# Digital servo for radio-controlled cars

## Who needs it
Club racers and kit makers who want a quick, strong servo for steering or throttle that drops into any standard car.

## What it must fit
- Standard servo bay: opening 42 x 21 mm with a slot for the lead at the output end, and four 2.2 mm screws on 48 x 10 mm
- Output axis 10.25 mm from the bay's centre, towards the lead
- Horns with the 25-tooth Futaba-pattern spline, 5.9 mm across, held by an M3 screw
- Receiver: J-type plug, 4.8 to 6 V, at most 2.5 A, a pulse of 1 to 2 ms every 20 ms
- Total height at most 52 mm, output and its screw included

## What it must do
- 0.78 N m at stall on 6 V, which is 78 N on a 10 mm horn, held for seconds
- About 600 degrees a second unloaded
- A third of the stall torque for 5 minutes in air of 40 °C
- At least 120 degrees of commanded travel, with end stops that take the stall torque
- Play at the horn at most 0.5 degrees
- Mass at most 65 g

## What it must survive
- Dust, grit and splashes, but not immersion
- Chassis vibration
- A jammed wheel, without burning out
- A 20 N pull on the lead
- Owners who open it with a small screwdriver to change gears

## Business
- 30,000 a year
- A middle-priced product: buyers pay for strength and speed, not for a showpiece
- We mill, turn, cut gears, grind, harden, press sheet metal and mould plastics and rubber. Regular suppliers do die casting, sintering, cold heading, metal injection moulding, plating and anodising, circuit boards, motors and standard hardware.

## Design

## What the torque asks of a 20 mm case

The bay leaves room for a case of 40.5 x 20 mm. With 1.2 mm walls the room inside is 17.6 mm wide, so the motor can be 17 mm across. A coreless motor of that size gives 6.4 mN m at stall and 18,700 rpm on 6 V, and draws 2.1 A.

Speed and torque fix the same ratio from two sides:
- 600 deg/s is 100 rpm, and 18,700 / 100 = 187.
- With four meshes at about 90% each, 65% in all, 0.78 / (0.0064 x 0.65) = 187.

There is no reserve: if the gears lose more than 35%, the torque falls short.

The load cases at stall are 78 N sideways at the spline's end, and 0.78 / 0.008 = 98 N at the teeth of the output gear.

## Choices weighed

| Choice | Taken | Alternative | Why it loses |
|---|---|---|---|
| Motor | coreless, brushed | iron-cored | its cogging is felt at small corrections |
| | | brushless | six switches and rotor sensing, against four switches |
| Reduction | four meshes | three | with the last at 2.67 : 1, the other two need 8.4 : 1 each: 92 teeth of module 0.3, 28 mm across |
| Gear axes | two pins besides the output | a pin for each gear, in line | 11 + 3 x 9.6 = 39.8 mm from the output; the case ends at 30.5 |
| Case | three shells, deck moulded in | two shells and a loose deck | one more part between the gear centres |
| Case material | glass-filled nylon | aluminium | twice the density, and machining |
| Position sensor | potentiometer | magnetic sensor | lasts longer, but adds a chip and a magnet |

## Four meshes on two pins

The tooth pairs are 11:53, 12:52, 11:37 and 12:32, which makes 187:1. Modules grow with the load: 0.3, 0.3, 0.4 and 0.5. The first three meshes all have centres of 9.6 mm, so the first and third gears share the centre pin, and the second turns on an outer pin directly above the motor.

That pin needs a footing where the motor's pinion already stands. A dome in the deck covers the pinion and carries the pin; a window in its side lets the first wheel reach the pinion. The second wheel is a bell that turns over the dome.

The output gear is 16.7 mm over its teeth, close to the most that the 17.3 mm gear room takes.

Contact pressure in the last two meshes is estimated near 1,150 MPa at stall, still to be tested. It sets their steels: case-hardened pinions at 58 HRC, an output gear at 50 and a third wheel at 46.

## Holding the output against the horn

Two ball bearings carry the output, 8.75 mm apart. The upper one, 6 x 10 x 3, takes 78 x 16 / 8.75 + 104 x 2.45 / 8.75, roughly 170 N, of a static rating near 215 N. The lower one, 5 x 9 x 3, takes roughly 140 N of 170 N. It sits inside the gear's underside, on a hollow boss of the deck, so it adds no height. Plain bushes would be cheaper, but their wear would become play at the horn.

## Stops and sensing

A coiled spring pin in the gear, 5.6 mm from the axis, meets two posts in the top case at 95 degrees each way. At stall it takes 0.78 / 0.0056 = 139 N.

The potentiometer lies under the deck on the output axis, and its shaft passes through the lower bearing's boss. Its 220 degrees cover the 190 between stops. An acetal coupler grips the shaft with two spring jaws that slide along it, so the horn's end load stays in the bearings. Off-centre flats let the coupler enter the gear one way only.

## Shells, seams and screws

Gears enter from above, and motor and board from below. The deck therefore belongs to a middle shell, open on both sides. Four 2 x 28 screws clamp all three shells.

A 0.6 mm O-ring lies in each seam, inside the screws. A third, of 1 mm cord, seals the output shaft above its bearing. The mounting tabs carry rubber grommets against vibration, and an eyelet in each limits how far its screw can crush the rubber.

## Pieces, materials and processes

| Piece | Material | Process | What it asks of the shape |
|---|---|---|---|
| Three shells | PA6-GF30 | injection moulding | 0.5 degree draft on the walls of the two tall shells |
| Grommets | nitrile rubber | compression moulding | hole on a pin |
| Eyelets | brass C260 | deep drawing | even 0.3 mm wall, rounded flange |
| Strain relief | TPE | moulded onto the lead | mould shuts on the lead at both ends |
| Motor pinion, second wheel | brass C360 | turned, hobbed | through bores |
| First wheel | 7075-T6 | turned, hobbed, hard anodised | 0.025 mm of backlash left for the coating |
| First pinion, third wheel | 42CrMo4 | turned, hobbed | pinion from pre-hardened bar; wheel hardened, bore ground |
| Second and third pinions | 16MnCr5 | hobbed, case-hardened, ground | spigots to press into their wheels |
| Output gear | stainless 420 | metal injection moulding, then turned, hobbed, hardened, ground | fine spline comes from the mould |
| Gear pins | 100Cr6 | headed, hardened, ground | steps that extrude from wire |
| Bushes | brass C360 | turned, knurled, reamed | plain ring |
| Coupler | acetal | injection moulding | window between the jaws on the core |
| Board | FR4 | etched, reflowed | corners cut off for the screws |

At 30,000 a year the moulds pay for themselves. The metal gears come from bar, except the output gear, whose spline is too fine for our hobs.

Bought parts are the motor, thermal fuse, potentiometer, bearings, O-rings, spring pin, screws, wave washer, lead, plug and cable tie.

## Current and wires

The board drives the motor through a four-switch bridge and measures its current across a shunt. The controller must limit it to 2.1 A, cut back to 0.7 A after 2 s of stall, and to 0.35 A after a minute.

At a third of the stall torque the pulsed winding turns about 12.6 / 3 = 4.2 W into heat.

The flat three-core lead leaves through a notch just above the cover. The motor's tags are soldered straight into the board. Three thin wires run to the potentiometer, with enough slack to draw the board out once the tags are unsoldered.

## Assembly and opening

1. Press the lower bush into the deck, slide the first gear sideways under the dome, and drop in the centre pin.
2. From below, fit the motor and the potentiometer, set its shaft to mid-travel, put heat-conducting paste on the board's thermal fuse, then fit the lead and board, and solder.
3. From above, fit the outer pin, second gear, lower bearing, output gear (stop pin towards the lead) and third gear, and grease them.
4. Lay the upper O-ring in its groove and close the top case, which already holds its bushes, seal and upper bearing. Then fit the cover with its O-ring, and the four screws.
5. Add grommets and eyelets, park the horn screw in the spline, and tie the lead.

Once the horn's screw and washer are off, the same four screws open the gearbox. They also free the cover, so the owner must hold the shells together.

## Check against the brief

The model still lacks three changes called for below: the milled seats with closer-running teeth, a stronger motor and lighter pieces.

- **Bay:** met; 40.5 x 20 mm in 42 x 21, tabs on 48 x 10 with 2.4 mm eyelets for the 2.2 mm screws, output axis 40.5 / 2 - 10 = 10.25 mm from the centre.
- **Spline and plug:** met; 25 teeth, 5.9 mm across, M3 thread, J plug.
- **Supply and pulse:** to be tested; 2.1 A at stall is under 2.5 A, but a reversal at full speed would draw nearly twice that unless the controller's program brakes first. The program must also read the 1 to 2 ms pulse.
- **Height, at most 52 mm:** met; 43.85 to the spline's end, 46.75 over the parked screw.
- **Stall torque 0.78 N m:** not shown; 65% efficiency just reaches it, with no reserve, if the motor gets the full 6 V and stays cold. Lead, bridge and shunt take some of that, so a stronger motor within 2.5 A must be chosen, its current limit and heat worked out anew, and the torque tested.
- **Speed:** to be tested; 599 deg/s before the drag of gears, grease and seal, which the stronger motor must make up.
- **A third of the torque for 5 minutes:** to be tested; the winding is estimated to reach 125 °C after about 7. The controller must also tell this load from a jam, in which it cuts the current to a sixth after a minute.
- **Travel:** to be tested; the stops leave 190 degrees, room enough for 120, but the controller's program sets the commanded angle. Stops at stall: to be tested.
- **Play, at most 0.5 degrees:** missed; the sum is about 0.6 with the gear centres true, of which the teeth make 0.34. The moulds hold the gear seats only within a 0.11 mm zone, and tighter teeth would bind. Centres 0.055 mm too wide add 2 x 0.055 x tan 20° = 0.04 mm of backlash, which is 0.3 degrees in the last pair alone. Before release, a milling step must therefore be added for the seats of both gear pins and the output bearings, so that the teeth can run closer. The zone that keeps the play to 0.5 degrees at the widest centres has to be worked out, and tested in nylon, which swells with damp; two shells gain a machining step.
- **Mass, at most 65 g:** not shown; the pieces are estimated at 59 g, too close to go unweighed, so a complete servo must be put on the scales, lead included. The estimate is also 4 g over our own specification of 55 g, which stays missed until pieces are lightened.
- **Dust and splashes:** to be tested. The seam O-rings are squeezed by only 0.13 mm, so the shells' moulds must be tuned to each other.
- **Vibration and 20 N on the lead:** to be tested.
- **Jammed wheel:** to be tested. The motor's protection rests on the controller's program. If the program hangs or a switch fails, 12.6 W could go on heating the motor and start a fire, so the supply runs through a thermal fuse that lies on the motor's can, in an opening in the moulded cradle. It opens between 129 and 139 °C. At a third of the torque the winding is estimated to reach 125 °C only after about 7 minutes, and the can is cooler, so the fuse should stand the 5 minutes, which the test at that load must confirm. It doesn't reset, and how hot the winding gets before it opens is to be tested too.
- **Opening:** met with the horn's screw and the four case screws, all cross-head, for every gear but the motor's pinion, which is pressed onto its shaft.
- **Middle price:** not costed.

design.py (build123d, millimetres) builds the pieces and their assembly, and ends with product, the parts list, where each made piece names the folder of its shop programs. Its other words: bodies: what moves as one, the first standing still; joins: how the copies of a body hold; joints: a tree, each at 0 in the pose drawn; stops: copies that meet at the end of a range; couples: gears, screws, belts and cables; cables: drawn only; order: each copy with the way it comes from, and how far; show: about six seconds of the product at work; in_place: wound, tied or threaded where it sits; yearly: how many are made in a year; spec: the ratings, loads, sizes and flows of such a product; drives: what moves each axis; tools: tool points with their payload; tolerances: datums, sizes and fits that matter, by piece. Part 1 of 2:

FILE: design.py
"""Standard-size digital RC servo: coreless motor, four spur meshes, twin ball bearings."""
import math

from build123d import *

# The servo's own frame: origin on the output axis at the bottom face, Z up the output, X away from the lead.

# ---- Case
CASE_L, CASE_W, CASE_R = 40.5, 20, 1.4
OUTPUT_FROM_END = 10
MID_X = CASE_L / 2 - OUTPUT_FROM_END
WALL, DRAFT, ROOT_R = 1.2, 0.5, 0.3
SLOPE = math.tan(math.radians(DRAFT))
RIM_Z, MIDDLE_Z, DECK_TOP = 1.2, 2.3, 24.5  # the screw heads' seats, and the two seams, where the shells close rim on rim
TOP_INSET = 0.2  # the middle case's draft, from seam to seam

# ---- Rooms, lips and gaskets: a reach is measured from the case's centre line
ROOM_REACH, GEAR_ROOM_REACH, SHARP_REACH = CASE_W / 2 - WALL, 8.65, 7  # all plans are concentric, and their corners would be sharp at SHARP_REACH
LIP_T, LIP_H, DECK_LIP_T, DECK_LIP_H, LIP_PLAY, ENTRY = 0.85, 1.3, 1, 1.4, 0.05, 0.3
LIP_REACH, DECK_LIP_REACH = ROOM_REACH - LIP_PLAY, GEAR_ROOM_REACH - LIP_PLAY
GASKET_CORD, GASKET_SQUEEZED = 0.6, 0.47  # one O-ring in each seam, inside the screws, squeezed 22%
GROOVE_W, GLAND_W, GLAND_H, GLAND_TAPER = 0.75, 0.55, 0.75, 15  # the deck's groove, and the rebate round the cover's lip

# ---- Case screws
SCREW_PITCH_X, SCREW_PITCH_Y = 35.5, 15.5
SCREWS = [(MID_X + i * SCREW_PITCH_X / 2, j * SCREW_PITCH_Y / 2) for i in (-1, 1) for j in (-1, 1)]
SCREW_HEAD_D, SCREW_HEAD_H = 3.5, 1.2
SCREW_D, SCREW_L, SCREW_HOLE, PILOT_D, PILOT_DEPTH = 2, 28, 2.2, 1.7, 7.6

# ---- Bottom cover
BEVEL, BLEND_R, POCKET_R = 1.3, 0.8, 2.1
FIELD_L, FIELD_W, FIELD_AT, FIELD_DEPTH = 15, 3.2, (3.5, -5.8), 0.15
DIMPLE_X, DIMPLE_D, DIMPLE_DEPTH, PIP_D = 12, 2.8, 0.4, 0.9
FLOOR_T = 1

# ---- Top case
ARCH = [(-10, 32.6), (-7.6, 34.4), (-7, 35.3), (0, 35.7), (13, 35.7), (25, 33.7), (30.5, 33.3)]  # the side wall's upper edge
ROOF_FOOT, ROOF_Z, ROOF_END_X, ROOF_W, ROOF_LEAN, RAMP = 33.3, 37.5, 24.2, 16.2, 15, 30
TOP_WALL, EDGE_R = 1.1, 0.5
BOSS_D, BOSS_Z, BOSS_CHAMFER = 12.4, 40.1, 1.1
LABEL_L, LABEL_W, LABEL_X = 15, 12, 15.2
TAB_L, TAB_W, TAB_T, TAB_Z = 53.5, 18, 2.5, 26.6
MOUNT_PITCH_X, MOUNT_PITCH_Y, MOUNT_D, MOUNT_SLOT = 48, 10, 4.5, 3  # standard servo bay, 48 x 10
MOUNTS = [(MID_X + i * MOUNT_PITCH_X / 2, j * MOUNT_PITCH_Y / 2) for i in (-1, 1) for j in (-1, 1)]

# ---- Grommets and eyelets
GROMMET_IN, GROMMET_OUT, GROMMET_W, GROMMET_FLANGE = 2.5, 3.5, 9.7, 1.4
EYELET_D, EYELET_FLANGE_D, EYELET_L, EYELET_T = 3, 4.8, 4.5, 0.3
GROMMET_HOLE = EYELET_D - 0.1

# ---- Gear train: module, teeth of pinion and wheel, the pinion's shift (its wheel takes the opposite), backlash
MESH_1 = (0.3, 11, 53, 0.4, 0.08)  # the wheel's anodising takes 0.025 of it; the centres may close by 0.075
MESH_2 = (0.3, 12, 52, 0.4, 0.035)
MESH_3 = (0.4, 11, 37, 0.4, 0.03)
MESH_4 = (0.5, 12, 32, 0.3, 0.03)
PINION_THINNING = 0.01  # the wheel's teeth give the rest of the backlash
PRESSURE_ANGLE = 20
SEAT_POSITION = 0.11  # the zone in which the moulds hold the seats of the motor and of the gears' pins and bearings


def pinion_of(mesh):
    return dict(module=mesh[0], teeth=mesh[1], shift=mesh[3], backlash=PINION_THINNING)


def wheel_of(mesh):
    return dict(module=mesh[0], teeth=mesh[2], shift=-mesh[3], backlash=mesh[4] - PINION_THINNING)


def tip_d(gear):
    return gear["module"] * (gear["teeth"] + 2 + 2 * gear["shift"])


def centres(mesh):
    return mesh[0] * (mesh[1] + mesh[2]) / 2


CENTRE_X = centres(MESH_4)
MOTOR_X = CENTRE_X + centres(MESH_1)
RATIO = math.prod(m[2] / m[1] for m in (MESH_1, MESH_2, MESH_3, MESH_4))  # 187 : 1
# Lost motion at the output: teeth 0.34, third gear and its pin 0.15, first and second gear 0.11, together 0.6 deg
BORE_D, SLIP, PRESS, LEAD_IN = 2, 0.005, 0.02, 0.15  # the bushes' bore; SLIP is the play of ground faces that locate and don't run
GEAR_PRESS = 0.025  # of each pinion's spigot in its wheel
PIN_D, GEAR_BORE_D = BORE_D - SLIP, 2.02  # the first and second pinion close by 0.01 when they are pressed into their wheels
JOURNAL_BORE, JOURNAL_PLAY, JOURNAL_L = 3, 0.01, 3.8  # the third gear's ground bore, on the thick part of the centre pin, which ends short of the pressed spigot
BUSH_D, BUSH_L, BUSH_SEAT, BUSH_PRESS = 4, 1.5, 1.2, 0.03  # knurled outside, drawn at the knurl's mean diameter
MOTOR_PINION_L, MOTOR_PINION_BORE = 1.7, 1.5
WHEEL_1_T, PINION_1_L, SPIGOT_1_D = 1.2, 2.4, 2.9
WHEEL_2_T, PINION_2_L, SPIGOT_2_D, SPIGOT_2_L = 1.6, 2.6, 3.4, 2
BELL_D, BELL_BORE, BELL_H, BELL_DEPTH = 9.4, 7.4, 5.8, 3.9
WHEEL_3_T, PINION_3_L, SPIGOT_3_D = 2.2, 4.1, 4.8
GEAR_GAP, END_FLOAT, OUTPUT_FLOAT = 0.35, 0.2, 0.15
GEAR_1_Z = DECK_TOP + BUSH_L - BUSH_SEAT
GEAR_2_Z = GEAR_1_Z + WHEEL_1_T + GEAR_GAP
GEAR_3_Z = GEAR_1_Z + WHEEL_1_T + PINION_1_L
UPPER_BUSH_Z = GEAR_3_Z + PINION_3_L + WHEEL_3_T + END_FLOAT
PIN_SEAT_Z = UPPER_BUSH_Z + BUSH_L
DOME_R, DOME_CEILING, DOME_TOP, DOME_POST_R, WINDOW_X = 3.4, 26.4, 27.3, 2.3, 1.15
DOME_POST_TOP = GEAR_2_Z + BELL_H - SPIGOT_2_L
PIN_FOOT_D, PIN_FOOT_L = 2.15, 2.4  # the outer pin's knurled foot, at the knurl's mean diameter
CENTRE_PIN_Z = DECK_TOP - BUSH_SEAT
CENTRE_PIN_L, OUTER_PIN_L = PIN_SEAT_Z - END_FLOAT - CENTRE_PIN_Z, PIN_SEAT_Z - END_FLOAT - DOME_TOP
JOURNAL_FROM = GEAR_3_Z + END_FLOAT / 2 - CENTRE_PIN_Z

# ---- Output gear, from the underside of its hub
LOWER_BEARING, UPPER_BEARING = (5, 9, 3), (6, 10, 3)  # MR95 and MR106: bore, outside, width; at stall they carry at most 139 and 171 N, of static ratings near 170 and 215
BEARING_PRESS = 0.04  # each bearing is pressed to a shoulder in its moulding, and slips on the output gear
BOSS_BAND, BORE_BAND = 0.075, 0.095  # the moulds' bands on the lower bearing's boss and the upper one's bore, from the bearing's size to the tight side
POCKET_D, SHAFT_D = LOWER_BEARING[1] + SLIP, UPPER_BEARING[0] - SLIP
OUTPUT_Z = GEAR_2_Z
HUB_D, HUB_H, OUTPUT_WHEEL_T, TIP_CHAMFER, NECK_D, NECK_TOP = 11, 1.85, 4, 0.4, 6.4, 8.75
RELIEF_W, SPLINE_FROM, OUTPUT_L = 0.5, 14, 17.5
SPLINE_TEETH, SPLINE_D, SPLINE_ROOT_D, SPLINE_LAND = 25, 5.9, 5.3, 0.12  # Futaba 25-tooth spline
NOSE_D, NOSE_L = 5.2, 0.5  # the chamfer that leads horn, seal and bearing onto the spline
HORN_THREAD, HORN_THREAD_L, HORN_DRILL_L = 3, 6.5, 8.5
HORN_SCREW_L, HORN_WASHER = 6, (3.2, 7, 0.5)  # with no horn fitted, the screw draws its wave washer onto the spline's end
POCKET_RELIEF_D, KEY_D, KEY_TOP, KEY_PLAY, KEY_PRESS = 7.6, 7.2, 5, 0.1, 0.08  # the coupler's recess, whose flats lie off centre, so that it goes in one way only
COUPLER_T, JAW_T, JAW_L, JAW_GRIP, POT_FLOAT = 1.8, 0.8, 4.8, 0.1, 0.3  # two spring jaws hold the potentiometer's shaft with 11 N, and slide along it at 4 N
STOP_R, STOP_D, STOP_BORE, STOP_L, STOP_SEAT, STOP_PRESS, TRAVEL = 5.6, 2, 1.2, 5, 2.5, 0.04, 95
STOP_POST_W, STOP_POST_WALL, STOP_POST_R, STOP_POST_Z = 3.4, 1.1, 5.2, 32.6
LOWER_SEAT_TOP = OUTPUT_Z + LOWER_BEARING[2] - 0.1
UPPER_BEARING_Z = OUTPUT_Z + NECK_TOP
BEARING_SEAT_TOP = UPPER_BEARING_Z + UPPER_BEARING[2] + OUTPUT_FLOAT
SEAL_CORD, SEAL_SEAT_D, SEAL_SEAT_H, SHAFT_HOLE = 1, 7.65, 1.25, 6.4  # squeezed 17%, for a shaft that swings at 0.03 m/s

# ---- Motor and potentiometer
DECK_T = 1.5
DECK_Z = DECK_TOP - DECK_T
MOTOR_D, MOTOR_L, MOTOR_BOSS_D, MOTOR_BOSS_H, MOTOR_SHAFT_D, MOTOR_KNURL_D = 17, 19, 5, 1.3, 1.5, 1.58
MOTOR_RELIEF, MOTOR_PILOT_PLAY, BUSH_PAD_R, BUSH_PAD = 0.1, 0.03, 3, 0.7
MOTOR_SCREW_Y, MOTOR_SCREW_D, MOTOR_SCREW_L, MOTOR_SCREW_SINK, MOTOR_THREAD_L = 5.5, 1.6, 3, 0.3, 2.4
TAGS, TAG_W, TAG_T, TAG_L, TAG_HOLE = [(4, -3), (4, 3)], 1.1, 0.3, 2, 1.3
POT_D, POT_H, POT_SHAFT_D, POT_OVER_FLAT, POT_PLAY, POT_EAR_T, POT_EAR_R, POT_EAR_ANGLE = 12, 5, 3, 2.5, 0.06, 1.5, 8.2, 30
POT_EAR = (POT_EAR_R * math.cos(math.radians(POT_EAR_ANGLE)), POT_EAR_R * math.sin(math.radians(POT_EAR_ANGLE)))
POT_SCREW_L, POT_LUG_L = 5, 2
POT_LUGS = [(-4.2, y) for y in (-2.5, 0, 2.5)]
COUPLER_Z = OUTPUT_Z + KEY_TOP - COUPLER_T

# ---- Board
BOARD_FROM, BOARD_TO, BOARD_W, BOARD_T, BOARD_CORNER = -7.4, 28, 15.4, 0.8, 4.2
BOARD_Z = 2.6
LEDGES = [(x, j * (BOARD_W / 2 - 0.1)) for x in (0, 17) for j in (-1, 1)]
LEAD_PADS, LEAD_HOLE = [(2.6, y) for y in (2.2, 0, -2.2)], 0.9  # black, red, white
POT_PADS, POT_HOLE = [(x, 5) for x in (-4.2, -2.4, -0.6)], 0.6  # 3.3 V, wiper, ground
FUSE_T, FUSE_W, FUSE_H, FUSE_GAP, FUSE_RISE = 2.5, 6, 5.5, 0.05, 3  # the thermal fuse stands on the board against the motor's can; heat-conducting paste fills the gap
FUSE_LEAD_D, FUSE_LEAD_L, FUSE_PITCH, FUSE_HOLE = 0.55, 4.4, 3, 0.7
FUSE_X, FUSE_Z = MOTOR_X - MOTOR_D / 2 - FUSE_GAP - FUSE_T / 2, BOARD_Z + BOARD_T + FUSE_RISE

# ---- Lead, strain relief, plug and tie
WIRE_D = 1.3
POT_WIRE_D, POT_LOOP_X, POT_LOOP_Z = 0.7, 8.5, 12.5
NOTCH_W, NOTCH_H, NECK_SQUEEZE, LEAD_WAIST = 5.5, 3.3, 0.2, 0.6
FLANGE_W, FLANGE_T, FLANGE_RISE = 7.2, 1.2, 1.5
LEAD_Z = 4.1
COLLAR_W, COLLAR_H, COLLAR_T, BOOT_L = 7, 3.8, 1.1, 5
BOOT_ROOT, BOOT_TIP = (6.2, 3.2), (5.2, 2.6)
PLUG_L, PLUG_W, PLUG_T, PLUG_PITCH = 14, 8, 2.7, 2.54  # Futaba J plug on 2.54 pins
PLUG_AT, PLUG_AXIS, PLUG_ACROSS = (-40.3, 17.7, 11.4), (0.68, -0.11, 0.73), (0.49, -0.68, -0.55)
PLUG_KEY_L, PLUG_KEY_W, PLUG_KEY_T = 7.5, 1.1, 1
PLUG_GRIP_L, PLUG_GRIP_STEP, PLUG_NOSE, PLUG_GATE_D, PLUG_GATE_AT = 4.5, 0.25, 0.5, 1.6, 1.8
TIE_BORE, TIE_W, TIE_T, TIE_HEAD = 7.2, 2.2, 0.9, (4.2, 4, 3.6)
TIE_AT, TIE_TURN = (-51.2, 15.3, TIE_BORE / 2 + TIE_T), -15
# The coiled lead, in the product's frame: the red core's place, and the way from it to the white core
COIL = [
    ((-22, 4.6, 9.2), (0, 0.2, 1)), ((-28.5, 6, 7), (0, 0.5, 0.9)), ((-35, 9.2, 4.6), (0, 0.8, 0.6)), ((-42, 12.3, 3), (0, 1, 0.1)),
    ((-51.5, 14.2, 2.6), (0, 0.9, -0.4)), ((-58.5, 13.6, 2.3), (0, 0.6, -0.8)), ((-63.7, 18.6, 2.4), (0, 0.2, -1)), ((-60, 22.4, 2.8), (0, 0.3, -1)),
    ((-51.5, 16.6, 4), (0, -0.4, -0.9)), ((-44.5, 16, 2.6), (0, -0.9, -0.4)), ((-38, 15.2, 1.6), (0, -1, 0)), ((-33.8, 14.6, 5.6), (0, -1, 0)),
    ((-37.8, 12.8, 9.4), (0, -1, 0)), ((-44, 12, 7.6), (0, -1, -0.1)), ((-52, 13.9, 5.6), (0, -1, -0.1)), ((-60.5, 11.2, 5.4), (0, -0.8, 0.6)),
    ((-66.3, 12.6, 5), (-0.3, -0.4, 0.9)), ((-69, 17.4, 5), (-0.4, 0, 0.9)), ((-66, 22.6, 5), (0, -0.4, 0.9)), ((-58.5, 22.4, 5.8), (0, -0.9, 0.4)),
    ((-51.5, 17.6, 6.3), (0, -0.9, 0.4)), ((-45, 17.6, 7), (0.2, -0.9, -0.3)),
]

BOTTOM = (Align.CENTER, Align.CENTER, Align.MIN)


def outline(inset, z):
    """The case's rounded rectangle, set in by inset, at height z."""
    with BuildSketch(Plane.XY.offset(z)) as plan:
        with Locations((MID_X, 0)):
            RectangleRounded(CASE_L - 2 * inset, CASE_W - 2 * inset, max(CASE_R - inset, 0.5))
    return plan.sketch


def room_plan(reach, z, relief=0):
    """The plan of the sealed rooms at height z, with its corners cut off inside the screws; relief lengthens it at the motor's end."""
    with BuildSketch(Plane.XY.offset(z)) as plan:
        with Locations((MID_X + relief / 2, 0)):
            Rectangle(CASE_L - CASE_W + relief + 2 * reach, 2 * reach)
        chamfer(plan.vertices(), reach * (2 - math.sqrt(2)))
        fillet(plan.vertices(), reach - SHARP_REACH)
    return plan.sketch


def band(reach, width, z, relief=0):
    """A strip all round the room, from reach inward."""
    return room_plan(reach, z, relief) - room_plan(reach - width, z, relief)


def teeth(module, teeth, shift, backlash, z=0, pressure_angle=PRESSURE_ANGLE):
    """An involute gear's section at height z, with a tooth on +X."""
    alpha, pitch = math.radians(pressure_angle), module * teeth / 2
    base, tip, root = pitch * math.cos(alpha), pitch + module * (1 + shift), pitch - module * (1.25 - shift)
    involute = lambda a: math.tan(a) - a
    thickness = module * (math.pi / 2 + 2 * shift * math.tan(alpha)) - backlash
    half = lambda r: thickness / (2 * pitch) + involute(alpha) - involute(math.acos(min(base / r, 1)))
    polar = lambda r, a: (r * math.cos(a), r * math.sin(a))
    radii = [root + (tip - root) * k / 4 for k in range(5)]
    step = 2 * math.pi / teeth
    with BuildSketch(Plane.XY.offset(z)) as section:
        with BuildLine():
            for k in range(teeth):
                a = k * step
                Spline(*[polar(r, a - half(r)) for r in radii])
                ThreePointArc(polar(tip, a - half(tip)), polar(tip, a), polar(tip, a + half(tip)))
                Spline(*[polar(r, a + half(r)) for r in reversed(radii)])
                ThreePointArc(polar(root, a + half(root)), polar(root, a + step / 2), polar(root, a + step - half(root)))
        make_face()
    return section.sketch


def half_section(points):
    """A closed (radius, height) profile in the XZ plane, to revolve."""
    with BuildSketch(Plane.XZ) as profile:
        Polygon(*points, align=None)
    return profile.sketch


def bore(d, z0, z1, lead_in=LEAD_IN):
    """The half section of a through hole with a lead-in at each mouth."""
    r = d / 2
    return half_section([(0, z0), (r + lead_in, z0), (r, z0 + lead_in), (r, z1 - lead_in), (r + lead_in, z1), (0, z1)])


def drafted(r, z0, z1, grows=-1):
    """The half section of a moulded pin or post, r at z0, that narrows (or grows) by the draft toward z1."""
    return half_section([(0, z0), (r, z0), (r + grows * SLOPE * abs(z1 - z0), z1), (0, z1)])


def post(r, z0, z1, grows=-1):
    with BuildPart() as part:
        revolve(drafted(r, z0, z1, grows), Axis.Z)
    return part.part


def seat(d, mouth, floor):
    """A blind round seat from mouth to floor, with a lead-in."""
    r = d / 2
    with BuildPart() as part:
        revolve(half_section([(0, mouth), (r + LEAD_IN, mouth), (r, mouth + math.copysign(LEAD_IN, floor - mouth)), (r, floor), (0, floor)]), Axis.Z)
    return part.part


# ---------------------------------------------------------------- case


def make_bottom_cover():
    with BuildPart() as cover:
        extrude(outline(0, 0), MIDDLE_Z)
        # A bevel all round, blended into the sides
        chamfer(cover.edges().group_by(Axis.Z)[0], BEVEL)
        fillet(cover.edges().filter_by(Plane.XY).group_by(Axis.Z)[1], BLEND_R)
        # A pocket for each screw head, which bears on solid plastic
        with BuildSketch():
            for x, y in SCREWS:
                out_x, out_y = math.copysign(1, x - MID_X), math.copysign(1, y)
                with Locations((x, y)):
                    Circle(POCKET_R)
                with Locations((x + out_x, y + out_y * POCKET_R)):
                    Rectangle(2 * POCKET_R + 2, 2 * POCKET_R)
                with Locations((x + out_x * POCKET_R, y)):
                    Rectangle(2 * POCKET_R, 2 * 1.4)
        extrude(amount=RIM_Z, mode=Mode.SUBTRACT)
        fillet([e for e in cover.edges().group_by(Axis.Z)[0].filter_by(GeomType.LINE) if e.length > 5], 2 * BLEND_R)
        with Locations(*SCREWS):
            Cylinder(SCREW_HOLE / 2, MIDDLE_Z, align=BOTTOM, mode=Mode.SUBTRACT)
        # The lip that carries the gasket, lowered under the strain relief
        extrude(band(LIP_REACH, LIP_T, MIDDLE_Z, MOTOR_RELIEF), LIP_H)
        chamfer(cover.faces().sort_by(Axis.Z)[-1].outer_wire().edges(), ENTRY)
        with Locations((-LIP_REACH, 0, MIDDLE_Z + GLAND_H)):
            Box(2 * FLANGE_T + 1, FLANGE_W + 0.2, LIP_H, align=BOTTOM, mode=Mode.SUBTRACT)
        # Hollow, and the board's ledges
        with BuildPart(mode=Mode.SUBTRACT) as hollow:
            extrude(room_plan(LIP_REACH - LIP_T, FLOOR_T, MOTOR_RELIEF), MIDDLE_Z)
            fillet(hollow.edges().group_by(Axis.Z)[0], ROOT_R)
        with Locations(*[(x, y, FLOOR_T) for x, y in LEDGES]):
            Box(1, 1, BOARD_Z - FLOOR_T, align=BOTTOM)
        # Lettering field, and the gate's dimple with its pip
        with Locations(FIELD_AT):
            Box(FIELD_L, FIELD_W, FIELD_DEPTH, align=BOTTOM, mode=Mode.SUBTRACT)
        with Locations((DIMPLE_X, 0)):
            Cone(DIMPLE_D / 2, DIMPLE_D / 2 - 0.2, DIMPLE_DEPTH, align=BOTTOM, mode=Mode.SUBTRACT)
            Cone(PIP_D / 2, PIP_D / 2 + 0.05, DIMPLE_DEPTH, align=BOTTOM)
        with Locations((DIMPLE_X, 0, FLOOR_T)):
            Cone(DIMPLE_D / 2 + 0.6, DIMPLE_D / 2, 0.25, align=BOTTOM)
    return cover.part


def lead_notch(length):
    """The notch for the strain relief, through the end wall and length beyond it."""
    with BuildPart() as notch:
        with BuildSketch(Plane.YZ.offset(-OUTPUT_FROM_END + WALL + 0.5)) as section:
            with Locations((0, MIDDLE_Z)):
                Trapezoid(NOTCH_W + 0.1, NOTCH_H, 89, align=(Align.CENTER, Align.MIN))
            fillet(section.vertices().group_by(Axis.Y)[-1], 0.6)
        extrude(amount=-(WALL + 0.5 + length))
    return notch.part


def gland():
    """The tapered rebate in the middle case's rim, which wedges the gasket against the cover's lip."""
    with BuildPart() as rebate:
        extrude(room_plan(LIP_REACH + GLAND_W, MIDDLE_Z, MOTOR_RELIEF), GLAND_H, taper=GLAND_TAPER)
    return rebate.part


def motor_pilot():
    """The bore that centres the motor's boss all round in the deck, and goes on up as the room for its pinion."""
    with BuildPart() as pilot:
        with Locations((MOTOR_X, 0)):
            add(post((MOTOR_BOSS_D + MOTOR_PILOT_PLAY) / 2, DECK_Z, DOME_CEILING))
    return pilot.part


def shaft_way():
    """The bore for the potentiometer's shaft, which narrows up through the deck and the lower bearing's boss."""
    return post(POT_SHAFT_D / 2 + 0.15, DECK_Z, LOWER_SEAT_TOP)


def make_middle_case():
    board_top, ear_z, half_way = BOARD_Z + BOARD_T, DECK_Z - POT_H + POT_EAR_T, (MIDDLE_Z + DECK_TOP) / 2
    lean, cradle_r, ring_r = SLOPE * (DECK_Z - board_top), MOTOR_D / 2 + 0.1, (POT_D + POT_PLAY) / 2
    with BuildPart() as case:
        extrude(outline(0, MIDDLE_Z), DECK_TOP - MIDDLE_Z, taper=DRAFT)
        # The room under the deck, which follows the motor's can at that end
        with BuildPart(mode=Mode.SUBTRACT) as room:
            extrude(room_plan(ROOM_REACH, MIDDLE_Z, MOTOR_RELIEF), DECK_Z - MIDDLE_Z, taper=DRAFT)
            fillet(room.edges().group_by(Axis.Z)[-1], ROOT_R)
        add(gland(), mode=Mode.SUBTRACT)
        add(lead_notch(1), mode=Mode.SUBTRACT)
        # The motor's cradle and two ribs, which end on the board
        with BuildSketch(Plane.YZ.offset(MOTOR_X)):
            Polygon((cradle_r + lean, board_top), (cradle_r + lean + LIP_T, board_top), (cradle_r + 2 * lean + LIP_T, DECK_Z), (cradle_r, DECK_Z), align=None)
        revolve(axis=Axis((MOTOR_X, 0, 0), (0, 0, 1)), revolution_arc=180)
        with BuildSketch(Plane.XY.offset(DECK_Z)):
            with GridLocations(1, BOARD_W + 0.6, 1, 2):
                Rectangle(0.85 + 2 * lean, 2.6)
            with Locations((MOTOR_X - 5.1, 0)), GridLocations(1, MOTOR_D - 0.1, 1, 2):
                Rectangle(1.8, 1.8)
        extrude(amount=board_top - DECK_Z, taper=DRAFT)
        extrude(band(ROOM_REACH - 0.02, LIP_T + 0.2, MIDDLE_Z, MOTOR_RELIEF), LIP_H + 0.1, mode=Mode.SUBTRACT)  # room for the cover's lip
        # The thermal fuse's opening in the cradle, which it enters from below with the board
        with BuildSketch(Plane.XY.offset(MIDDLE_Z)):
            with Locations((MOTOR_X - MOTOR_D / 2, 0)):
                Rectangle(4, FUSE_W + 0.5)
        extrude(amount=FUSE_Z + FUSE_H + 0.3 - MIDDLE_Z, taper=DRAFT, mode=Mode.SUBTRACT)
        # A pad under the centre bush, up to the cradle
        with BuildSketch(Plane.XY.offset(DECK_Z)):
            with Locations((CENTRE_X, 0)):
                Circle(BUSH_PAD_R)
            with Locations((MOTOR_X, 0)):
                Circle(cradle_r + LIP_T / 2, mode=Mode.SUBTRACT)
        extrude(amount=-BUSH_PAD)
        # The potentiometer's ring and screw boss
        revolve(half_section([(ring_r, DECK_Z), (ring_r, DECK_Z - 1.7), (ring_r + 0.3, DECK_Z - 2), (ring_r + 0.9, DECK_Z - 2), (ring_r + 0.9, DECK_Z)]), Axis.Z)
        with Locations(POT_EAR):
            add(post(2, ear_z, DECK_Z, grows=1))
            add(post(PILOT_D / 2, ear_z, DECK_Z + 0.7), mode=Mode.SUBTRACT)
        # Hollow boss for the lower bearing; its shoulder has a flat toward the first wheel
        with BuildSketch(Plane.XY.offset(DECK_TOP)):
            Circle(LOWER_BEARING[0] / 2 + 0.35)
            with Locations((LOWER_BEARING[0] / 2 + 0.1, 0)):
                Rectangle(1, 6, align=(Align.MIN, Align.CENTER), mode=Mode.SUBTRACT)
        extrude(amount=OUTPUT_Z - DECK_TOP)
        seat_r, seat_top = (LOWER_BEARING[0] + BEARING_PRESS) / 2, LOWER_SEAT_TOP
        revolve(half_section([(0, OUTPUT_Z), (seat_r, OUTPUT_Z), (seat_r, seat_top - 0.3), (seat_r - 0.2, seat_top), (0, seat_top)]), Axis.Z)
        add(shaft_way(), mode=Mode.SUBTRACT)
        # Dome over the motor pinion, which carries the outer pin; it is open toward the first wheel
        with BuildSketch(Plane.XY.offset(DECK_TOP)):
            with Locations((MOTOR_X, 0)):
                Circle(DOME_R)
            with Locations((MOTOR_X - WINDOW_X, 0)):
                Rectangle(MOTOR_D, MOTOR_D, align=(Align.MIN, Align.CENTER), mode=Mode.INTERSECT)
        extrude(amount=DOME_TOP - DECK_TOP, taper=DRAFT)
        with Locations((MOTOR_X, 0)):
            add(post(DOME_POST_R, DOME_CEILING, DOME_POST_TOP))
        add(motor_pilot(), mode=Mode.SUBTRACT)
        # The gasket's groove, and a locating lip round each end; between them the first wheel slides in
        extrude(band(DECK_LIP_REACH + GROOVE_W, GROOVE_W, DECK_TOP - GASKET_SQUEEZED), GASKET_SQUEEZED, mode=Mode.SUBTRACT)
        with BuildPart() as lips:
            extrude(band(DECK_LIP_REACH, DECK_LIP_T, DECK_TOP), DECK_LIP_H)
            chamfer(lips.faces().sort_by(Axis.Z)[-1].outer_wire().edges(), ENTRY)
            with Locations((CENTRE_X, 0, DECK_TOP)):
                Box(tip_d(wheel_of(MESH_1)) + 1, CASE_W, DECK_LIP_H, align=BOTTOM, mode=Mode.SUBTRACT)
        # Seats of pin and bush, and the screws' holes
        with Locations((MOTOR_X, 0)):
            add(seat(PIN_FOOT_D - PRESS, DOME_POST_TOP, DOME_TOP), mode=Mode.SUBTRACT)
        with Locations((CENTRE_X, 0)):
            add(seat(BUSH_D - BUSH_PRESS, DECK_TOP, CENTRE_PIN_Z), mode=Mode.SUBTRACT)
        with Locations(*[(MOTOR_X, j * MOTOR_SCREW_Y, DECK_Z) for j in (-1, 1)]):
            Cylinder(MOTOR_SCREW_D / 2 + 0.1, DECK_T, align=BOTTOM, mode=Mode.SUBTRACT)
            with Locations((0, 0, DECK_T)):
                Cylinder(MOTOR_SCREW_D + 0.2, 2 * MOTOR_SCREW_SINK, mode=Mode.SUBTRACT)
        with Locations(*SCREWS):
            add(post(SCREW_HOLE / 2 - 0.05, half_way, MIDDLE_Z, grows=1), mode=Mode.SUBTRACT)
            add(post(SCREW_HOLE / 2 - 0.05, half_way, DECK_TOP, grows=1), mode=Mode.SUBTRACT)
    return case.part


def arched(inset, drop):
    """The top case's drafted block, set in by inset, under the arch lowered by drop."""
    with BuildPart() as block:
        extrude(outline(TOP_INSET + inset, DECK_TOP), ROOF_Z - DECK_TOP, taper=DRAFT)
        with BuildSketch(Plane.XZ) as side:
            Polygon((ARCH[0][0], DECK_TOP), (ARCH[-1][0], DECK_TOP), *[(x + (0.5 * drop if x < 0 else 0), z - drop) for x, z in ARCH[:0:-1]], (ARCH[0][0], ARCH[0][1] - 1.4 * drop), align=None)
            corners = side.vertices().filter_by_position(Axis.X, ARCH[0][0] + 1, ARCH[-1][0] - 1).sort_by(Axis.X)
            fillet(corners[2:], 30)
            fillet(corners[:2], 0.8)
        extrude(amount=CASE_W, both=True, mode=Mode.INTERSECT)
        walls = [f for f in block.faces() if abs(f.normal_at().Z) < 0.1]
        fillet([e for e in block.edges() if e.center().Z > TAB_Z and sum(e in f.edges() for f in walls) == 1], ROOT_R if inset else ROOT_R + 0.1)
    return block.part


def roof(inset):
    """The raised roof over the gears: round about the output, with a ramp at its far end."""
    top = ROOF_Z - inset
    foot_r = ROOF_W / 2 + (ROOF_Z - ROOF_FOOT + 2) * math.tan(math.radians(ROOF_LEAN)) - inset
    end_x = ROOF_END_X - inset / 2
    with BuildPart() as hump:
        with BuildSketch(Plane.XY.offset(ROOF_FOOT - 2)):
            with Locations((CASE_L / 2, 0)):
                SlotCenterToCenter(CASE_L, 2 * foot_r)
        extrude(amount=top - ROOF_FOOT + 2, taper=ROOF_LEAN)
        with BuildSketch(Plane.XZ):
            Polygon((-CASE_W, ROOF_FOOT - inset), (end_x + (ROOF_Z - ROOF_FOOT) * math.tan(math.radians(RAMP)), ROOF_FOOT - inset), (end_x, top), (-CASE_W, top), align=None)
        extrude(amount=CASE_W, both=True, mode=Mode.INTERSECT)
        fillet(hump.edges().group_by(Axis.Z)[-1], ROOT_R if inset else EDGE_R)
    return hump.part


def top_room():
    """The gear room of the top case, less its bosses and box-section stop posts."""
    boss_z = UPPER_BUSH_Z + BUSH_L - BUSH_SEAT
    with BuildPart() as room:
        add(arched(TOP_WALL, TOP_WALL))
        add(roof(TOP_WALL + 0.05))
        extrude(room_plan(GEAR_ROOM_REACH, DECK_TOP), ROOF_Z - DECK_TOP, taper=DRAFT, mode=Mode.INTERSECT)
        with BuildSketch(Plane.XY.offset(boss_z)):
            Circle(BOSS_D / 2)
            with Locations((CENTRE_X, 0), (MOTOR_X, 0)):
                Circle(BUSH_D / 2 + LIP_T)
            Rectangle(ROOF_END_X + 2, LIP_T, align=(Align.MIN, Align.CENTER))
        extrude(amount=ROOF_Z - boss_z, mode=Mode.SUBTRACT)
        for side in (-1, 1):
            with BuildSketch(Plane.XY.offset(STOP_POST_Z)):
                with Locations(Rot(0, 0, side * (180 - TRAVEL)) * Pos(STOP_POST_R, -side * (STOP_D + STOP_POST_W) / 2)):
                    Rectangle(CASE_W / 2, STOP_POST_W, align=(Align.MIN, Align.CENTER))
                    with Locations((STOP_POST_WALL, 0)):
                        Rectangle(CASE_W / 2, STOP_POST_W - 2 * STOP_POST_WALL, align=(Align.MIN, Align.CENTER), mode=Mode.SUBTRACT)
            extrude(amount=ROOF_Z - STOP_POST_Z, mode=Mode.SUBTRACT)
        # Running room of the third wheel
        with Locations((CENTRE_X, 0, STOP_POST_Z - 1)):
            Cylinder(tip_d(wheel_of(MESH_3)) / 2 + 0.3, boss_z - STOP_POST_Z + 1, align=BOTTOM)
    return room.part


def make_top_case():
    boss_z, bearing_top = UPPER_BUSH_Z + BUSH_L - BUSH_SEAT, BEARING_SEAT_TOP
    with BuildPart() as case:
        add(arched(0, 0))
        add(roof(0))
        revolve(half_section([(0, ROOF_Z), (BOSS_D / 2 + 0.3, ROOF_Z), (BOSS_D / 2, BOSS_Z - BOSS_CHAMFER), (BOSS_D / 2 - BOSS_CHAMFER, BOSS_Z), (0, BOSS_Z)]), Axis.Z)
        with Locations((LABEL_X, 0, ROOF_Z)):
            Box(LABEL_L, LABEL_W, 2 * FIELD_DEPTH, mode=Mode.SUBTRACT)
        # Mounting tabs, with holes that open outward
        with BuildSketch(Plane.XY.offset(TAB_Z)):
            with Locations((MID_X, 0)):
                RectangleRounded(TAB_L, TAB_W, 0.6)
            for x, y in MOUNTS:
                with Locations((x, y)):
                    Circle(MOUNT_D / 2, mode=Mode.SUBTRACT)
                with Locations((x + math.copysign(2, x), y)):
                    Rectangle(4, MOUNT_SLOT, mode=Mode.SUBTRACT)
        extrude(amount=TAB_T)
        add(top_room(), mode=Mode.SUBTRACT)
        # Seats of the upper bearing, the output seal and the bushes, and the screws' pilots
        r, seal_top = (UPPER_BEARING[1] - BEARING_PRESS) / 2, bearing_top + SEAL_SEAT_H
        revolve(half_section([(0, boss_z), (r + ENTRY, boss_z), (r, boss_z + ENTRY), (r, bearing_top), (SEAL_SEAT_D / 2 + 0.3, bearing_top), (SEAL_SEAT_D / 2, bearing_top + 0.3),
                              (SEAL_SEAT_D / 2, seal_top), (SHAFT_HOLE / 2, seal_top), (SHAFT_HOLE / 2, BOSS_Z), (0, BOSS_Z)]), Axis.Z, mode=Mode.SUBTRACT)
        with Locations((CENTRE_X, 0), (MOTOR_X, 0)):
            add(seat(BUSH_D - BUSH_PRESS, boss_z, PIN_SEAT_Z), mode=Mode.SUBTRACT)
        with Locations(*[(x, y, DECK_TOP) for x, y in SCREWS]):
            add(post(PILOT_D / 2, 0, PILOT_DEPTH), mode=Mode.SUBTRACT)
    return case.part


def make_grommet():
    """About its hole, from the tab's underside; +X points away from the case."""
    web_x = (TAB_L - MOUNT_PITCH_X) / 2
    with BuildPart() as grommet:
        with BuildSketch(Plane.XY.offset(-GROMMET_FLANGE)):
            with Locations(((GROMMET_OUT - GROMMET_IN) / 2, 0)):
                RectangleRounded(GROMMET_IN + GROMMET_OUT, GROMMET_W, 0.8)
        extrude(amount=TAB_T + 2 * GROMMET_FLANGE)
        fillet(grommet.edges().filter_by(Plane.XY), 0.35)
        with BuildSketch():
            with Locations((web_x, 0)):
                Rectangle(GROMMET_W, 2 * GROMMET_W, align=(Align.MAX, Align.CENTER))
            Circle(MOUNT_D / 2, mode=Mode.SUBTRACT)
            Rectangle(web_x, MOUNT_SLOT, align=(Align.MIN, Align.CENTER), mode=Mode.SUBTRACT)
        extrude(amount=TAB_T, mode=Mode.SUBTRACT)
        add(seat(GROMMET_HOLE, -GROMMET_FLANGE, TAB_T + GROMMET_FLANGE), mode=Mode.SUBTRACT)
    return grommet.part


def make_eyelet():
    """The flange lies under z = 0."""
    r, rim = EYELET_D / 2, EYELET_FLANGE_D / 2
    with BuildPart() as eyelet:
        with BuildSketch(Plane.XZ) as wall:
            Polygon((r - EYELET_T, -EYELET_T), (rim, -EYELET_T), (rim, 0), (r, 0), (r, EYELET_L - EYELET_T), (r - EYELET_T, EYELET_L - EYELET_T), align=None)
            fillet(wall.vertices().sort_by_distance((r, 0))[0], EYELET_T)
            fillet(wall.vertices().sort_by_distance((r - EYELET_T, -EYELET_T))[0], 2 * EYELET_T)
        revolve(axis=Axis.Z)
    return eyelet.part


def flat_lead(length):
    """The three cores of the lead and the webs between them, along X."""
    with BuildPart() as lead:
        with BuildSketch(Plane.YZ):
            with GridLocations(WIRE_D, 1, 3, 1):
                Circle(WIRE_D / 2)
            Rectangle(2 * WIRE_D, LEAD_WAIST)
        extrude(amount=length, both=True)
    return lead.part


def make_strain_relief():
    """Moulded onto the lead and bonded to its insulation. From the case's end face, about the lead; the boot points to -X."""
    foot, neck_l, lip_top = MIDDLE_Z - LEAD_Z, WALL + LIP_PLAY, MIDDLE_Z + GLAND_H - LEAD_Z
    with BuildPart() as relief:
        with BuildSketch(Plane.YZ.offset(-COLLAR_T)):
            RectangleRounded(*BOOT_ROOT, 0.6)
        with BuildSketch(Plane.YZ.offset(-COLLAR_T - BOOT_L)):
            RectangleRounded(*BOOT_TIP, 0.6)
        loft()
        with BuildSketch(Plane.YZ):
            RectangleRounded(COLLAR_W, COLLAR_H, 0.5)
        extrude(amount=-COLLAR_T)
        # Neck, rounded to enter the notch that squeezes it, with a rebate for the gasket
        with BuildSketch(Plane.YZ) as neck:
            with Locations((0, foot)):
                Rectangle(NOTCH_W + 2 * NECK_SQUEEZE, NOTCH_H + NECK_SQUEEZE, align=(Align.CENTER, Align.MIN))
            fillet(neck.vertices().group_by(Axis.Y)[-1], 0.8)
        extrude(amount=neck_l)
        with BuildSketch(Plane.XZ):
            Polygon((neck_l - GLAND_W, foot), (neck_l, foot), (neck_l, lip_top), (neck_l - GLAND_W + GLAND_H * math.tan(math.radians(GLAND_TAPER)), lip_top), align=None)
        extrude(amount=COLLAR_W, both=True, mode=Mode.SUBTRACT)
        # Flange behind the wall, which stands on the cover's lip
        with Locations((neck_l, 0, lip_top)):
            Box(FLANGE_T, FLANGE_W, NOTCH_H - GLAND_H + FLANGE_RISE, align=(Align.MIN, Align.CENTER, Align.MIN))
        chamfer(relief.edges().group_by(Axis.Z)[-1], ENTRY)
        add(flat_lead(2 * BOOT_L), mode=Mode.SUBTRACT)
    return relief.part


# ---------------------------------------------------------------- gear train


def make_motor_pinion():
    with BuildPart() as pinion:
        extrude(teeth(**pinion_of(MESH_1)), MOTOR_PINION_L)
        revolve(bore(MOTOR_PINION_BORE, 0, MOTOR_PINION_L), Axis.Z, mode=Mode.SUBTRACT)
    return pinion.part


def plain_wheel(mesh, thickness, hole):
    with BuildPart() as wheel:
        extrude(teeth(**wheel_of(mesh)), thickness)
        revolve(bore(hole, 0, thickness), Axis.Z, mode=Mode.SUBTRACT)
    return wheel.part


def spigot_pinion(mesh, length, spigot_d, spigot_l, bore_d):
    """Teeth above z = 0; below it the spigot, which is pressed into the wheel's hole."""
    r = spigot_d / 2
    with BuildPart() as pinion:
        extrude(teeth(**pinion_of(mesh)), length)
        revolve(half_section([(0, 0), (0, -spigot_l), (r - 0.1, -spigot_l), (r, -spigot_l + 0.3), (r, 0)]), Axis.Z)
        revolve(bore(bore_d, -spigot_l, length, 0.1), Axis.Z, mode=Mode.SUBTRACT)
    return pinion.part


def make_first_wheel():
    return plain_wheel(MESH_1, WHEEL_1_T, SPIGOT_1_D)


def make_first_pinion():
    return spigot_pinion(MESH_2, PINION_1_L, SPIGOT_1_D + GEAR_PRESS, WHEEL_1_T, GEAR_BORE_D)


def make_second_wheel():
    with BuildPart() as wheel:
        extrude(teeth(**wheel_of(MESH_2)), WHEEL_2_T)
        revolve(half_section([(0, 0), (BELL_D / 2, 0), (BELL_D / 2, BELL_H - 0.3), (BELL_D / 2 - 0.3, BELL_H), (0, BELL_H)]), Axis.Z)
        Cylinder(BELL_BORE / 2, BELL_DEPTH, align=BOTTOM, mode=Mode.SUBTRACT)
        revolve(half_section([(0, 0), (SPIGOT_2_D / 2, 0), (SPIGOT_2_D / 2, BELL_H - LEAD_IN), (SPIGOT_2_D / 2 + LEAD_IN, BELL_H), (0, BELL_H)]), Axis.Z, mode=Mode.SUBTRACT)
    return wheel.part


def make_second_pinion():
    return spigot_pinion(MESH_3, PINION_2_L, SPIGOT_2_D + GEAR_PRESS, SPIGOT_2_L, GEAR_BORE_D)


def make_third_wheel():
    return plain_wheel(MESH_3, WHEEL_3_T, SPIGOT_3_D)


def make_third_pinion():
    return spigot_pinion(MESH_4, PINION_3_L, SPIGOT_3_D + GEAR_PRESS, WHEEL_3_T, JOURNAL_BORE)


def key_plan(d, play, z=0):
    """The coupler's outline, or with play its recess: a disc between the backs of the two jaws."""
    back = (POT_SHAFT_D - JAW_GRIP) / 2 + JAW_T + play
    with BuildSketch(Plane.XY.offset(z)) as plan:
        Circle(d / 2)
        with Locations((-back, 0)):
            Rectangle(POT_OVER_FLAT - JAW_GRIP + 2 * (JAW_T + play), d + 1, align=(Align.MIN, Align.CENTER), mode=Mode.INTERSECT)
    return plan.sketch


def coupler_recess():
    """The keyed recess in the output gear, with room above it for the end of the potentiometer's shaft."""
    with BuildPart() as recess:
        extrude(key_plan(KEY_D, KEY_PLAY), KEY_TOP)
        Cylinder(POT_SHAFT_D / 2 + 0.2, KEY_TOP + 2 * POT_FLOAT, align=BOTTOM)
    return recess.part


def spline_corners():
    """The serration that a horn is pushed onto: straight flanks, with a land at tip and root."""
    step, tip, root = 2 * math.pi / SPLINE_TEETH, SPLINE_D / 2, SPLINE_ROOT_D / 2
    tooth = [(tip, -SPLINE_LAND / SPLINE_D), (tip, SPLINE_LAND / SPLINE_D), (root, step / 2 - SPLINE_LAND / SPLINE_ROOT_D), (root, step / 2 + SPLINE_LAND / SPLINE_ROOT_D)]
    return [(r * math.cos(k * step + a), r * math.sin(k * step + a)) for k in range(SPLINE_TEETH) for r, a in tooth]


def spline(draft=0):
    """The spline with its chamfered end."""
    with BuildPart() as end:
        with BuildSketch(Plane.XY.offset(SPLINE_FROM)):
            Polygon(*spline_corners(), align=None)
        extrude(amount=OUTPUT_L - SPLINE_FROM, taper=draft)
        revolve(half_section([(NOSE_D / 2, OUTPUT_L), (SPLINE_D - NOSE_D / 2, OUTPUT_L - 2 * NOSE_L), (SPLINE_D - NOSE_D / 2, OUTPUT_L)]), Axis.Z, mode=Mode.SUBTRACT)
    return end.part


def stop_hole():
    with BuildPart() as hole:
        with Locations((-STOP_R, 0, HUB_H + OUTPUT_WHEEL_T)):
            add(seat(STOP_D, 0, -STOP_SEAT))
    return hole.part


def make_output_gear():
    """The spline is too fine for the shop's hobs, so it is moulded with the blank instead of formed on turned bar"""
    wheel_top, tip_r, shaft_r, pocket_r = HUB_H + OUTPUT_WHEEL_T, tip_d(wheel_of(MESH_4)) / 2, SHAFT_D / 2, POCKET_D / 2
    with BuildPart() as gear:
        extrude(teeth(**wheel_of(MESH_4), z=HUB_H), OUTPUT_WHEEL_T)
        # The teeth's upper corners are chamfered, to pass under the top case's bevel
        revolve(half_section([(tip_r - TIP_CHAMFER, wheel_top), (tip_r + TIP_CHAMFER, wheel_top - 2 * TIP_CHAMFER), (tip_r + TIP_CHAMFER, wheel_top)]), Axis.Z, mode=Mode.SUBTRACT)
        add(spline())
        # Hub, neck and the seat of the upper bearing, which rises from the spline's tips by a cone
        revolve(half_section([(0, 0), (HUB_D / 2, 0), (HUB_D / 2, wheel_top), (NECK_D / 2, wheel_top), (NECK_D / 2, NECK_TOP), (shaft_r - 0.1, NECK_TOP),
                              (shaft_r - 0.1, NECK_TOP + RELIEF_W), (shaft_r, NECK_TOP + RELIEF_W), (shaft_r, SPLINE_FROM - NOSE_L), (SPLINE_D / 2, SPLINE_FROM), (0, SPLINE_FROM)]), Axis.Z)
        # Pocket of the lower bearing, and the recess that keys the coupler
        revolve(half_section([(0, 0), (pocket_r + ENTRY, 0), (pocket_r, ENTRY), (pocket_r, LOWER_BEARING[2]), (POCKET_RELIEF_D / 2, LOWER_BEARING[2]),
                              (POCKET_RELIEF_D / 2, LOWER_BEARING[2] + 0.1), (0, LOWER_BEARING[2] + 0.1)]), Axis.Z, mode=Mode.SUBTRACT)
        add(coupler_recess(), mode=Mode.SUBTRACT)
        # M3 for the horn's screw, and the stop pin's hole
        revolve(half_section([(0, OUTPUT_L), (HORN_THREAD / 2 + 0.15, OUTPUT_L), (HORN_THREAD / 2, OUTPUT_L - 0.15), (HORN_THREAD / 2, OUTPUT_L - HORN_THREAD_L), (1.25, OUTPUT_L - HORN_THREAD_L),
                              (1.25, OUTPUT_L - HORN_DRILL_L), (0, OUTPUT_L - HORN_DRILL_L - 0.75)]), Axis.Z, mode=Mode.SUBTRACT)
        add(stop_hole(), mode=Mode.SUBTRACT)
    return gear.part


def make_coupler():
    """A frame whose ends are pressed into the output gear. Its long sides are the jaws: one lies on the shaft's flat, the other on its round back."""
    with BuildPart() as coupler:
        extrude(key_plan(KEY_D + KEY_PRESS, 0), COUPLER_T)
        chamfer(coupler.edges().group_by(Axis.Z)[-1].filter_by(GeomType.CIRCLE), ENTRY)
        with BuildSketch():
            with Locations(((POT_OVER_FLAT - POT_SHAFT_D) / 2, 0)):
                RectangleRounded(POT_OVER_FLAT - JAW_GRIP, JAW_L, ROOT_R)
        extrude(amount=COUPLER_T, mode=Mode.SUBTRACT)
        chamfer(coupler.faces().sort_by(Axis.Z)[0].inner_wires()[0].edges(), ENTRY)
    return coupler.part


def make_bush():
    with BuildPart() as bush:
        Cylinder(BUSH_D / 2, BUSH_L, align=BOTTOM)
        chamfer(bush.edges().filter_by(GeomType.CIRCLE), LEAD_IN)
        revolve(bore(BORE_D, 0, BUSH_L, ENTRY), Axis.Z, mode=Mode.SUBTRACT)
    return bush.part


def pin(d, length):
    with BuildPart() as rod:
        Cylinder(d / 2, length, align=BOTTOM)
        chamfer(rod.edges().filter_by(GeomType.CIRCLE), ENTRY)
    return rod.part


def make_centre_pin():
    """The first gear runs below its thick part, the third gear on it."""
    r, top = (JOURNAL_BORE - JOURNAL_PLAY) / 2, JOURNAL_FROM + JOURNAL_L
    with BuildPart() as rod:
        add(pin(PIN_D, CENTRE_PIN_L))
        revolve(half_section([(0, JOURNAL_FROM), (r, JOURNAL_FROM), (r, top), (0, top + r)]), Axis.Z)
    return rod.part


def make_outer_pin():
    with BuildPart() as rod:
        add(pin(PIN_D, OUTER_PIN_L))
        r = PIN_FOOT_D / 2
        revolve(half_section([(0, 0), (r - 0.25, 0), (r, 0.25), (r, PIN_FOOT_L), (0, PIN_FOOT_L)]), Axis.Z)
    return rod.part


def make_board():
    with BuildPart() as board:
        with BuildSketch() as plan:
            with Locations(((BOARD_FROM + BOARD_TO) / 2, 0)):
                Rectangle(BOARD_TO - BOARD_FROM, BOARD_W)
            Polygon(*board_corners(), align=None, mode=Mode.INTERSECT)
            with Locations(*LEAD_PADS):
                Circle(LEAD_HOLE / 2, mode=Mode.SUBTRACT)
            with Locations(*POT_PADS):
                Circle(POT_HOLE / 2, mode=Mode.SUBTRACT)
            with Locations(*[(MOTOR_X + x, y) for x, y in TAGS]):
                Circle(TAG_HOLE / 2, mode=Mode.SUBTRACT)
            with Locations(*[(FUSE_X, j * FUSE_PITCH / 2) for j in (-1, 1)]):
                Circle(FUSE_HOLE / 2, mode=Mode.SUBTRACT)
        extrude(amount=BOARD_T)
    return board.part


def board_corners():
    """The board's outline, with its corners cut off for the screws."""
    y, cut = BOARD_W / 2, BOARD_CORNER
    return [(BOARD_FROM + cut, -y), (BOARD_TO - cut, -y), (BOARD_TO, cut - y), (BOARD_TO, y - cut), (BOARD_TO - cut, y), (BOARD_FROM + cut, y), (BOARD_FROM, y - cut), (BOARD_FROM, cut - y)]


# ---------------------------------------------------------------- bought parts


def make_motor():
    """Coreless motor from its front face: shell, bearing tube, inner magnet, end bracket, brushes and tags."""
    r, shaft, back = MOTOR_D / 2, MOTOR_SHAFT_D / 2 + 0.02, -MOTOR_L
    with BuildPart() as motor:
        revolve(half_section([(shaft, MOTOR_BOSS_H), (MOTOR_BOSS_D / 2 - 0.3, MOTOR_BOSS_H), (MOTOR_BOSS_D / 2, MOTOR_BOSS_H - 0.3), (MOTOR_BOSS_D / 2, 0), (r - 0.5, 0), (r, -0.5), (r, back + 0.3), (r - 0.3, back), (0, back),
                              (0, back + 1.2), (r - 0.9, back + 1.2), (r - 0.9, -2.8), (2, -2.8), (2, -3.4), (6.2, -3.4), (6.2, back + 5.5), (shaft, back + 5.5), (shaft, back + 7.5), (1.2, back + 7.5), (1.2, -1), (shaft, -1)]), Axis.Z)
        with Locations(*[(0, j * 2.3, back + 1.2) for j in (-1, 1)]):
            Box(4, 1.5, 1.8, align=BOTTOM)
        with Locations(*[(x, y, back - TAG_L) for x, y in TAGS]):
            Box(TAG_W, TAG_T, TAG_L, align=BOTTOM)
        with Locations(*[(0, j * MOTOR_SCREW_Y) for j in (-1, 1)]):
            Cylinder(MOTOR_SCREW_D / 2, 2 * MOTOR_THREAD_L, mode=Mode.SUBTRACT)
    return motor.part

def make_rotor():
    """The motor's shaft with its knurled end, commutator and cup winding."""
    r, knurl, back, tip = MOTOR_SHAFT_D / 2, MOTOR_KNURL_D / 2, -MOTOR_L, DECK_T + MOTOR_PINION_L
    with BuildPart() as rotor:
        revolve(half_section([(0, tip), (r - 0.1, tip), (knurl, tip - 0.2), (knurl, DECK_T), (r, DECK_T), (r, back + 5.4), (1.5, back + 5.4), (1.5, back + 4.8), (6.5, back + 4.8), (6.5, -3.4), (7.3, -3.4), (7.3, back + 3.6),
                              (1.5, back + 3.6), (1.5, back + 1.3), (0, back + 1.3)][::-1]), Axis.Z)
    return rotor.part


def make_thermal_fuse():
    """From the underside of its body, with two leads down into the board."""
    with BuildPart() as cutoff:
        Box(FUSE_T, FUSE_W, FUSE_H, align=BOTTOM)
        fillet(cutoff.edges().filter_by(Axis.Z), ROOT_R)
        with Locations(*[(0, j * FUSE_PITCH / 2, -FUSE_LEAD_L) for j in (-1, 1)]):
            Cylinder(FUSE_LEAD_D / 2, FUSE_LEAD_L, align=BOTTOM)
    return cutoff.part


def make_potentiometer():
    """From its front face, with a mounting ear and three lugs at the back."""
    r, shaft = POT_D / 2, POT_SHAFT_D / 2 + 0.02
    with BuildPart() as pot:
        with BuildSketch(Plane.XY.offset(-POT_H)):
            with Locations(Rot(0, 0, POT_EAR_ANGLE) * Pos(POT_EAR_R / 2, 0)):
                SlotCenterToCenter(POT_EAR_R, 4)
            Circle(r - 1, mode=Mode.SUBTRACT)
            with Locations(POT_EAR):
                Circle(SCREW_HOLE / 2, mode=Mode.SUBTRACT)
        extrude(amount=POT_EAR_T)
        revolve(half_section([(shaft, 0), (r - 0.3, 0), (r, -0.3), (r, -POT_H), (0, -POT_H), (0, -POT_H + 1.2), (r - 1, -POT_H + 1.2), (r - 1, -2), (shaft, -2)]), Axis.Z)
        with Locations(*[(x, y, -POT_H - POT_LUG_L) for x, y in POT_LUGS]):
            Box(0.3, 1.2, POT_LUG_L, align=BOTTOM)
    return pot.part


def make_pot_shaft():
    """The potentiometer's wiper disc and its shaft, whose one flat faces +X at mid-travel."""
    r, shoulder, flat_l = POT_SHAFT_D / 2, COUPLER_Z - POT_FLOAT - DECK_Z, COUPLER_T + 2 * POT_FLOAT
    with BuildPart() as shaft:
        revolve(half_section([(0, -POT_H + 1.25), (4.5, -POT_H + 1.25), (4.5, -2.05), (r, -2.05), (r, shoulder + flat_l), (0, shoulder + flat_l)]), Axis.Z)
        with Locations((POT_OVER_FLAT - r, 0, shoulder)):
            Box(r, POT_SHAFT_D, flat_l, align=(Align.MIN, Align.CENTER, Align.MIN), mode=Mode.SUBTRACT)
        chamfer(shaft.edges().group_by(Axis.Z)[-1], ENTRY)
    return shaft.part


def bearing_ring(size, inner):
    """One ring of a shielded miniature ball bearing; the balls and shields are drawn solid with the outer one"""
    hole, outside, width = size
    race = hole / 2 + 0.4
    with BuildPart() as ring:
        if inner:
            r = hole / 2
            revolve(half_section([(r, 0.1), (r + 0.1, 0), (race, 0), (race, width), (r + 0.1, width), (r, width - 0.1)]), Axis.Z)
        else:
            r, land = outside / 2, outside / 2 - 0.6
            revolve(half_section([(race + 0.03, 0.2), (land, 0.2), (land, 0), (r - 0.15, 0), (r, 0.15), (r, width - 0.15), (r - 0.15, width), (land, width), (land, width - 0.2), (race + 0.03, width - 0.2)]), Axis.Z)
    return ring.part


def make_upper_inner_ring():
    return bearing_ring(UPPER_BEARING, True)


def make_upper_outer_ring():
    return bearing_ring(UPPER_BEARING, False)


def make_lower_inner_ring():
    return bearing_ring(LOWER_BEARING, True)


def make_lower_outer_ring():
    return bearing_ring(LOWER_BEARING, False)


def pan_screw(d, length, head_d, head_h, point):
    """A cross-recessed pan head screw: the head above z = 0, the shank below."""
    with BuildPart() as screw:
        with BuildSketch(Plane.XZ):
            with BuildLine():
                Polyline((0, head_h), (0, -length), (d / 2 - point, -length), (d / 2, -length + point), (d / 2, 0), (head_d / 2, 0), (head_d / 2, 0.45 * head_h))
                TangentArc((0, head_h), (head_d / 2, 0.45 * head_h), tangent=(1, 0))
            make_face()
        revolve(axis=Axis.Z)
        for turn in (0, 90):
            with BuildSketch(Plane.XZ.rotated((0, 0, turn))):
                Polygon((-0.33 * head_d, head_h), (-0.08 * head_d, 0.15 * head_h), (0.08 * head_d, 0.15 * head_h), (0.33 * head_d, head_h), align=None)
            extrude(amount=0.075 * head_d, both=True, mode=Mode.SUBTRACT)
    return screw.part


def make_case_screw():
    return pan_screw(SCREW_D, SCREW_L, SCREW_HEAD_D, SCREW_HEAD_H, 0.4)


def make_motor_screw():
    return pan_screw(MOTOR_SCREW_D, MOTOR_SCREW_L, 3.2, 1.3, 0.2)


def make_pot_screw():
    return pan_screw(SCREW_D, POT_SCREW_L, 3.8, 1.6, 0.5)


def make_horn_screw():
    return pan_screw(HORN_THREAD, HORN_SCREW_L, 5.6, 2.4, 0.35)


def make_horn_washer():
    hole, outside, thickness = HORN_WASHER
    with BuildPart() as washer:
        Cylinder(outside / 2, thickness, align=BOTTOM)
        Cylinder(hole / 2, thickness, align=BOTTOM, mode=Mode.SUBTRACT)
    return washer.part


def make_stop_pin():
    """A coiled spring pin, drawn as a tube"""
    with BuildPart() as tube:
        add(pin(STOP_D + STOP_PRESS, STOP_L))
        Cylinder(STOP_BORE / 2, STOP_L, align=BOTTOM, mode=Mode.SUBTRACT)
    return tube.part


def o_ring(hole, cord):
    with BuildPart() as ring:
        Torus((hole + cord) / 2, cord / 2)
    return ring.part


def make_output_seal():
    return o_ring(UPPER_BEARING[0], SEAL_CORD)


def make_gasket():
    """An O-ring, as it lies stretched round the lips."""
    path = room_plan(LIP_REACH + GASKET_SQUEEZED / 2, 0, MOTOR_RELIEF).wire()
    with BuildPart() as gasket:
        with BuildSketch(Plane(path @ 0, z_dir=path % 0)):
            Circle(GASKET_CORD / 2)
        sweep(path=path)
    return gasket.part
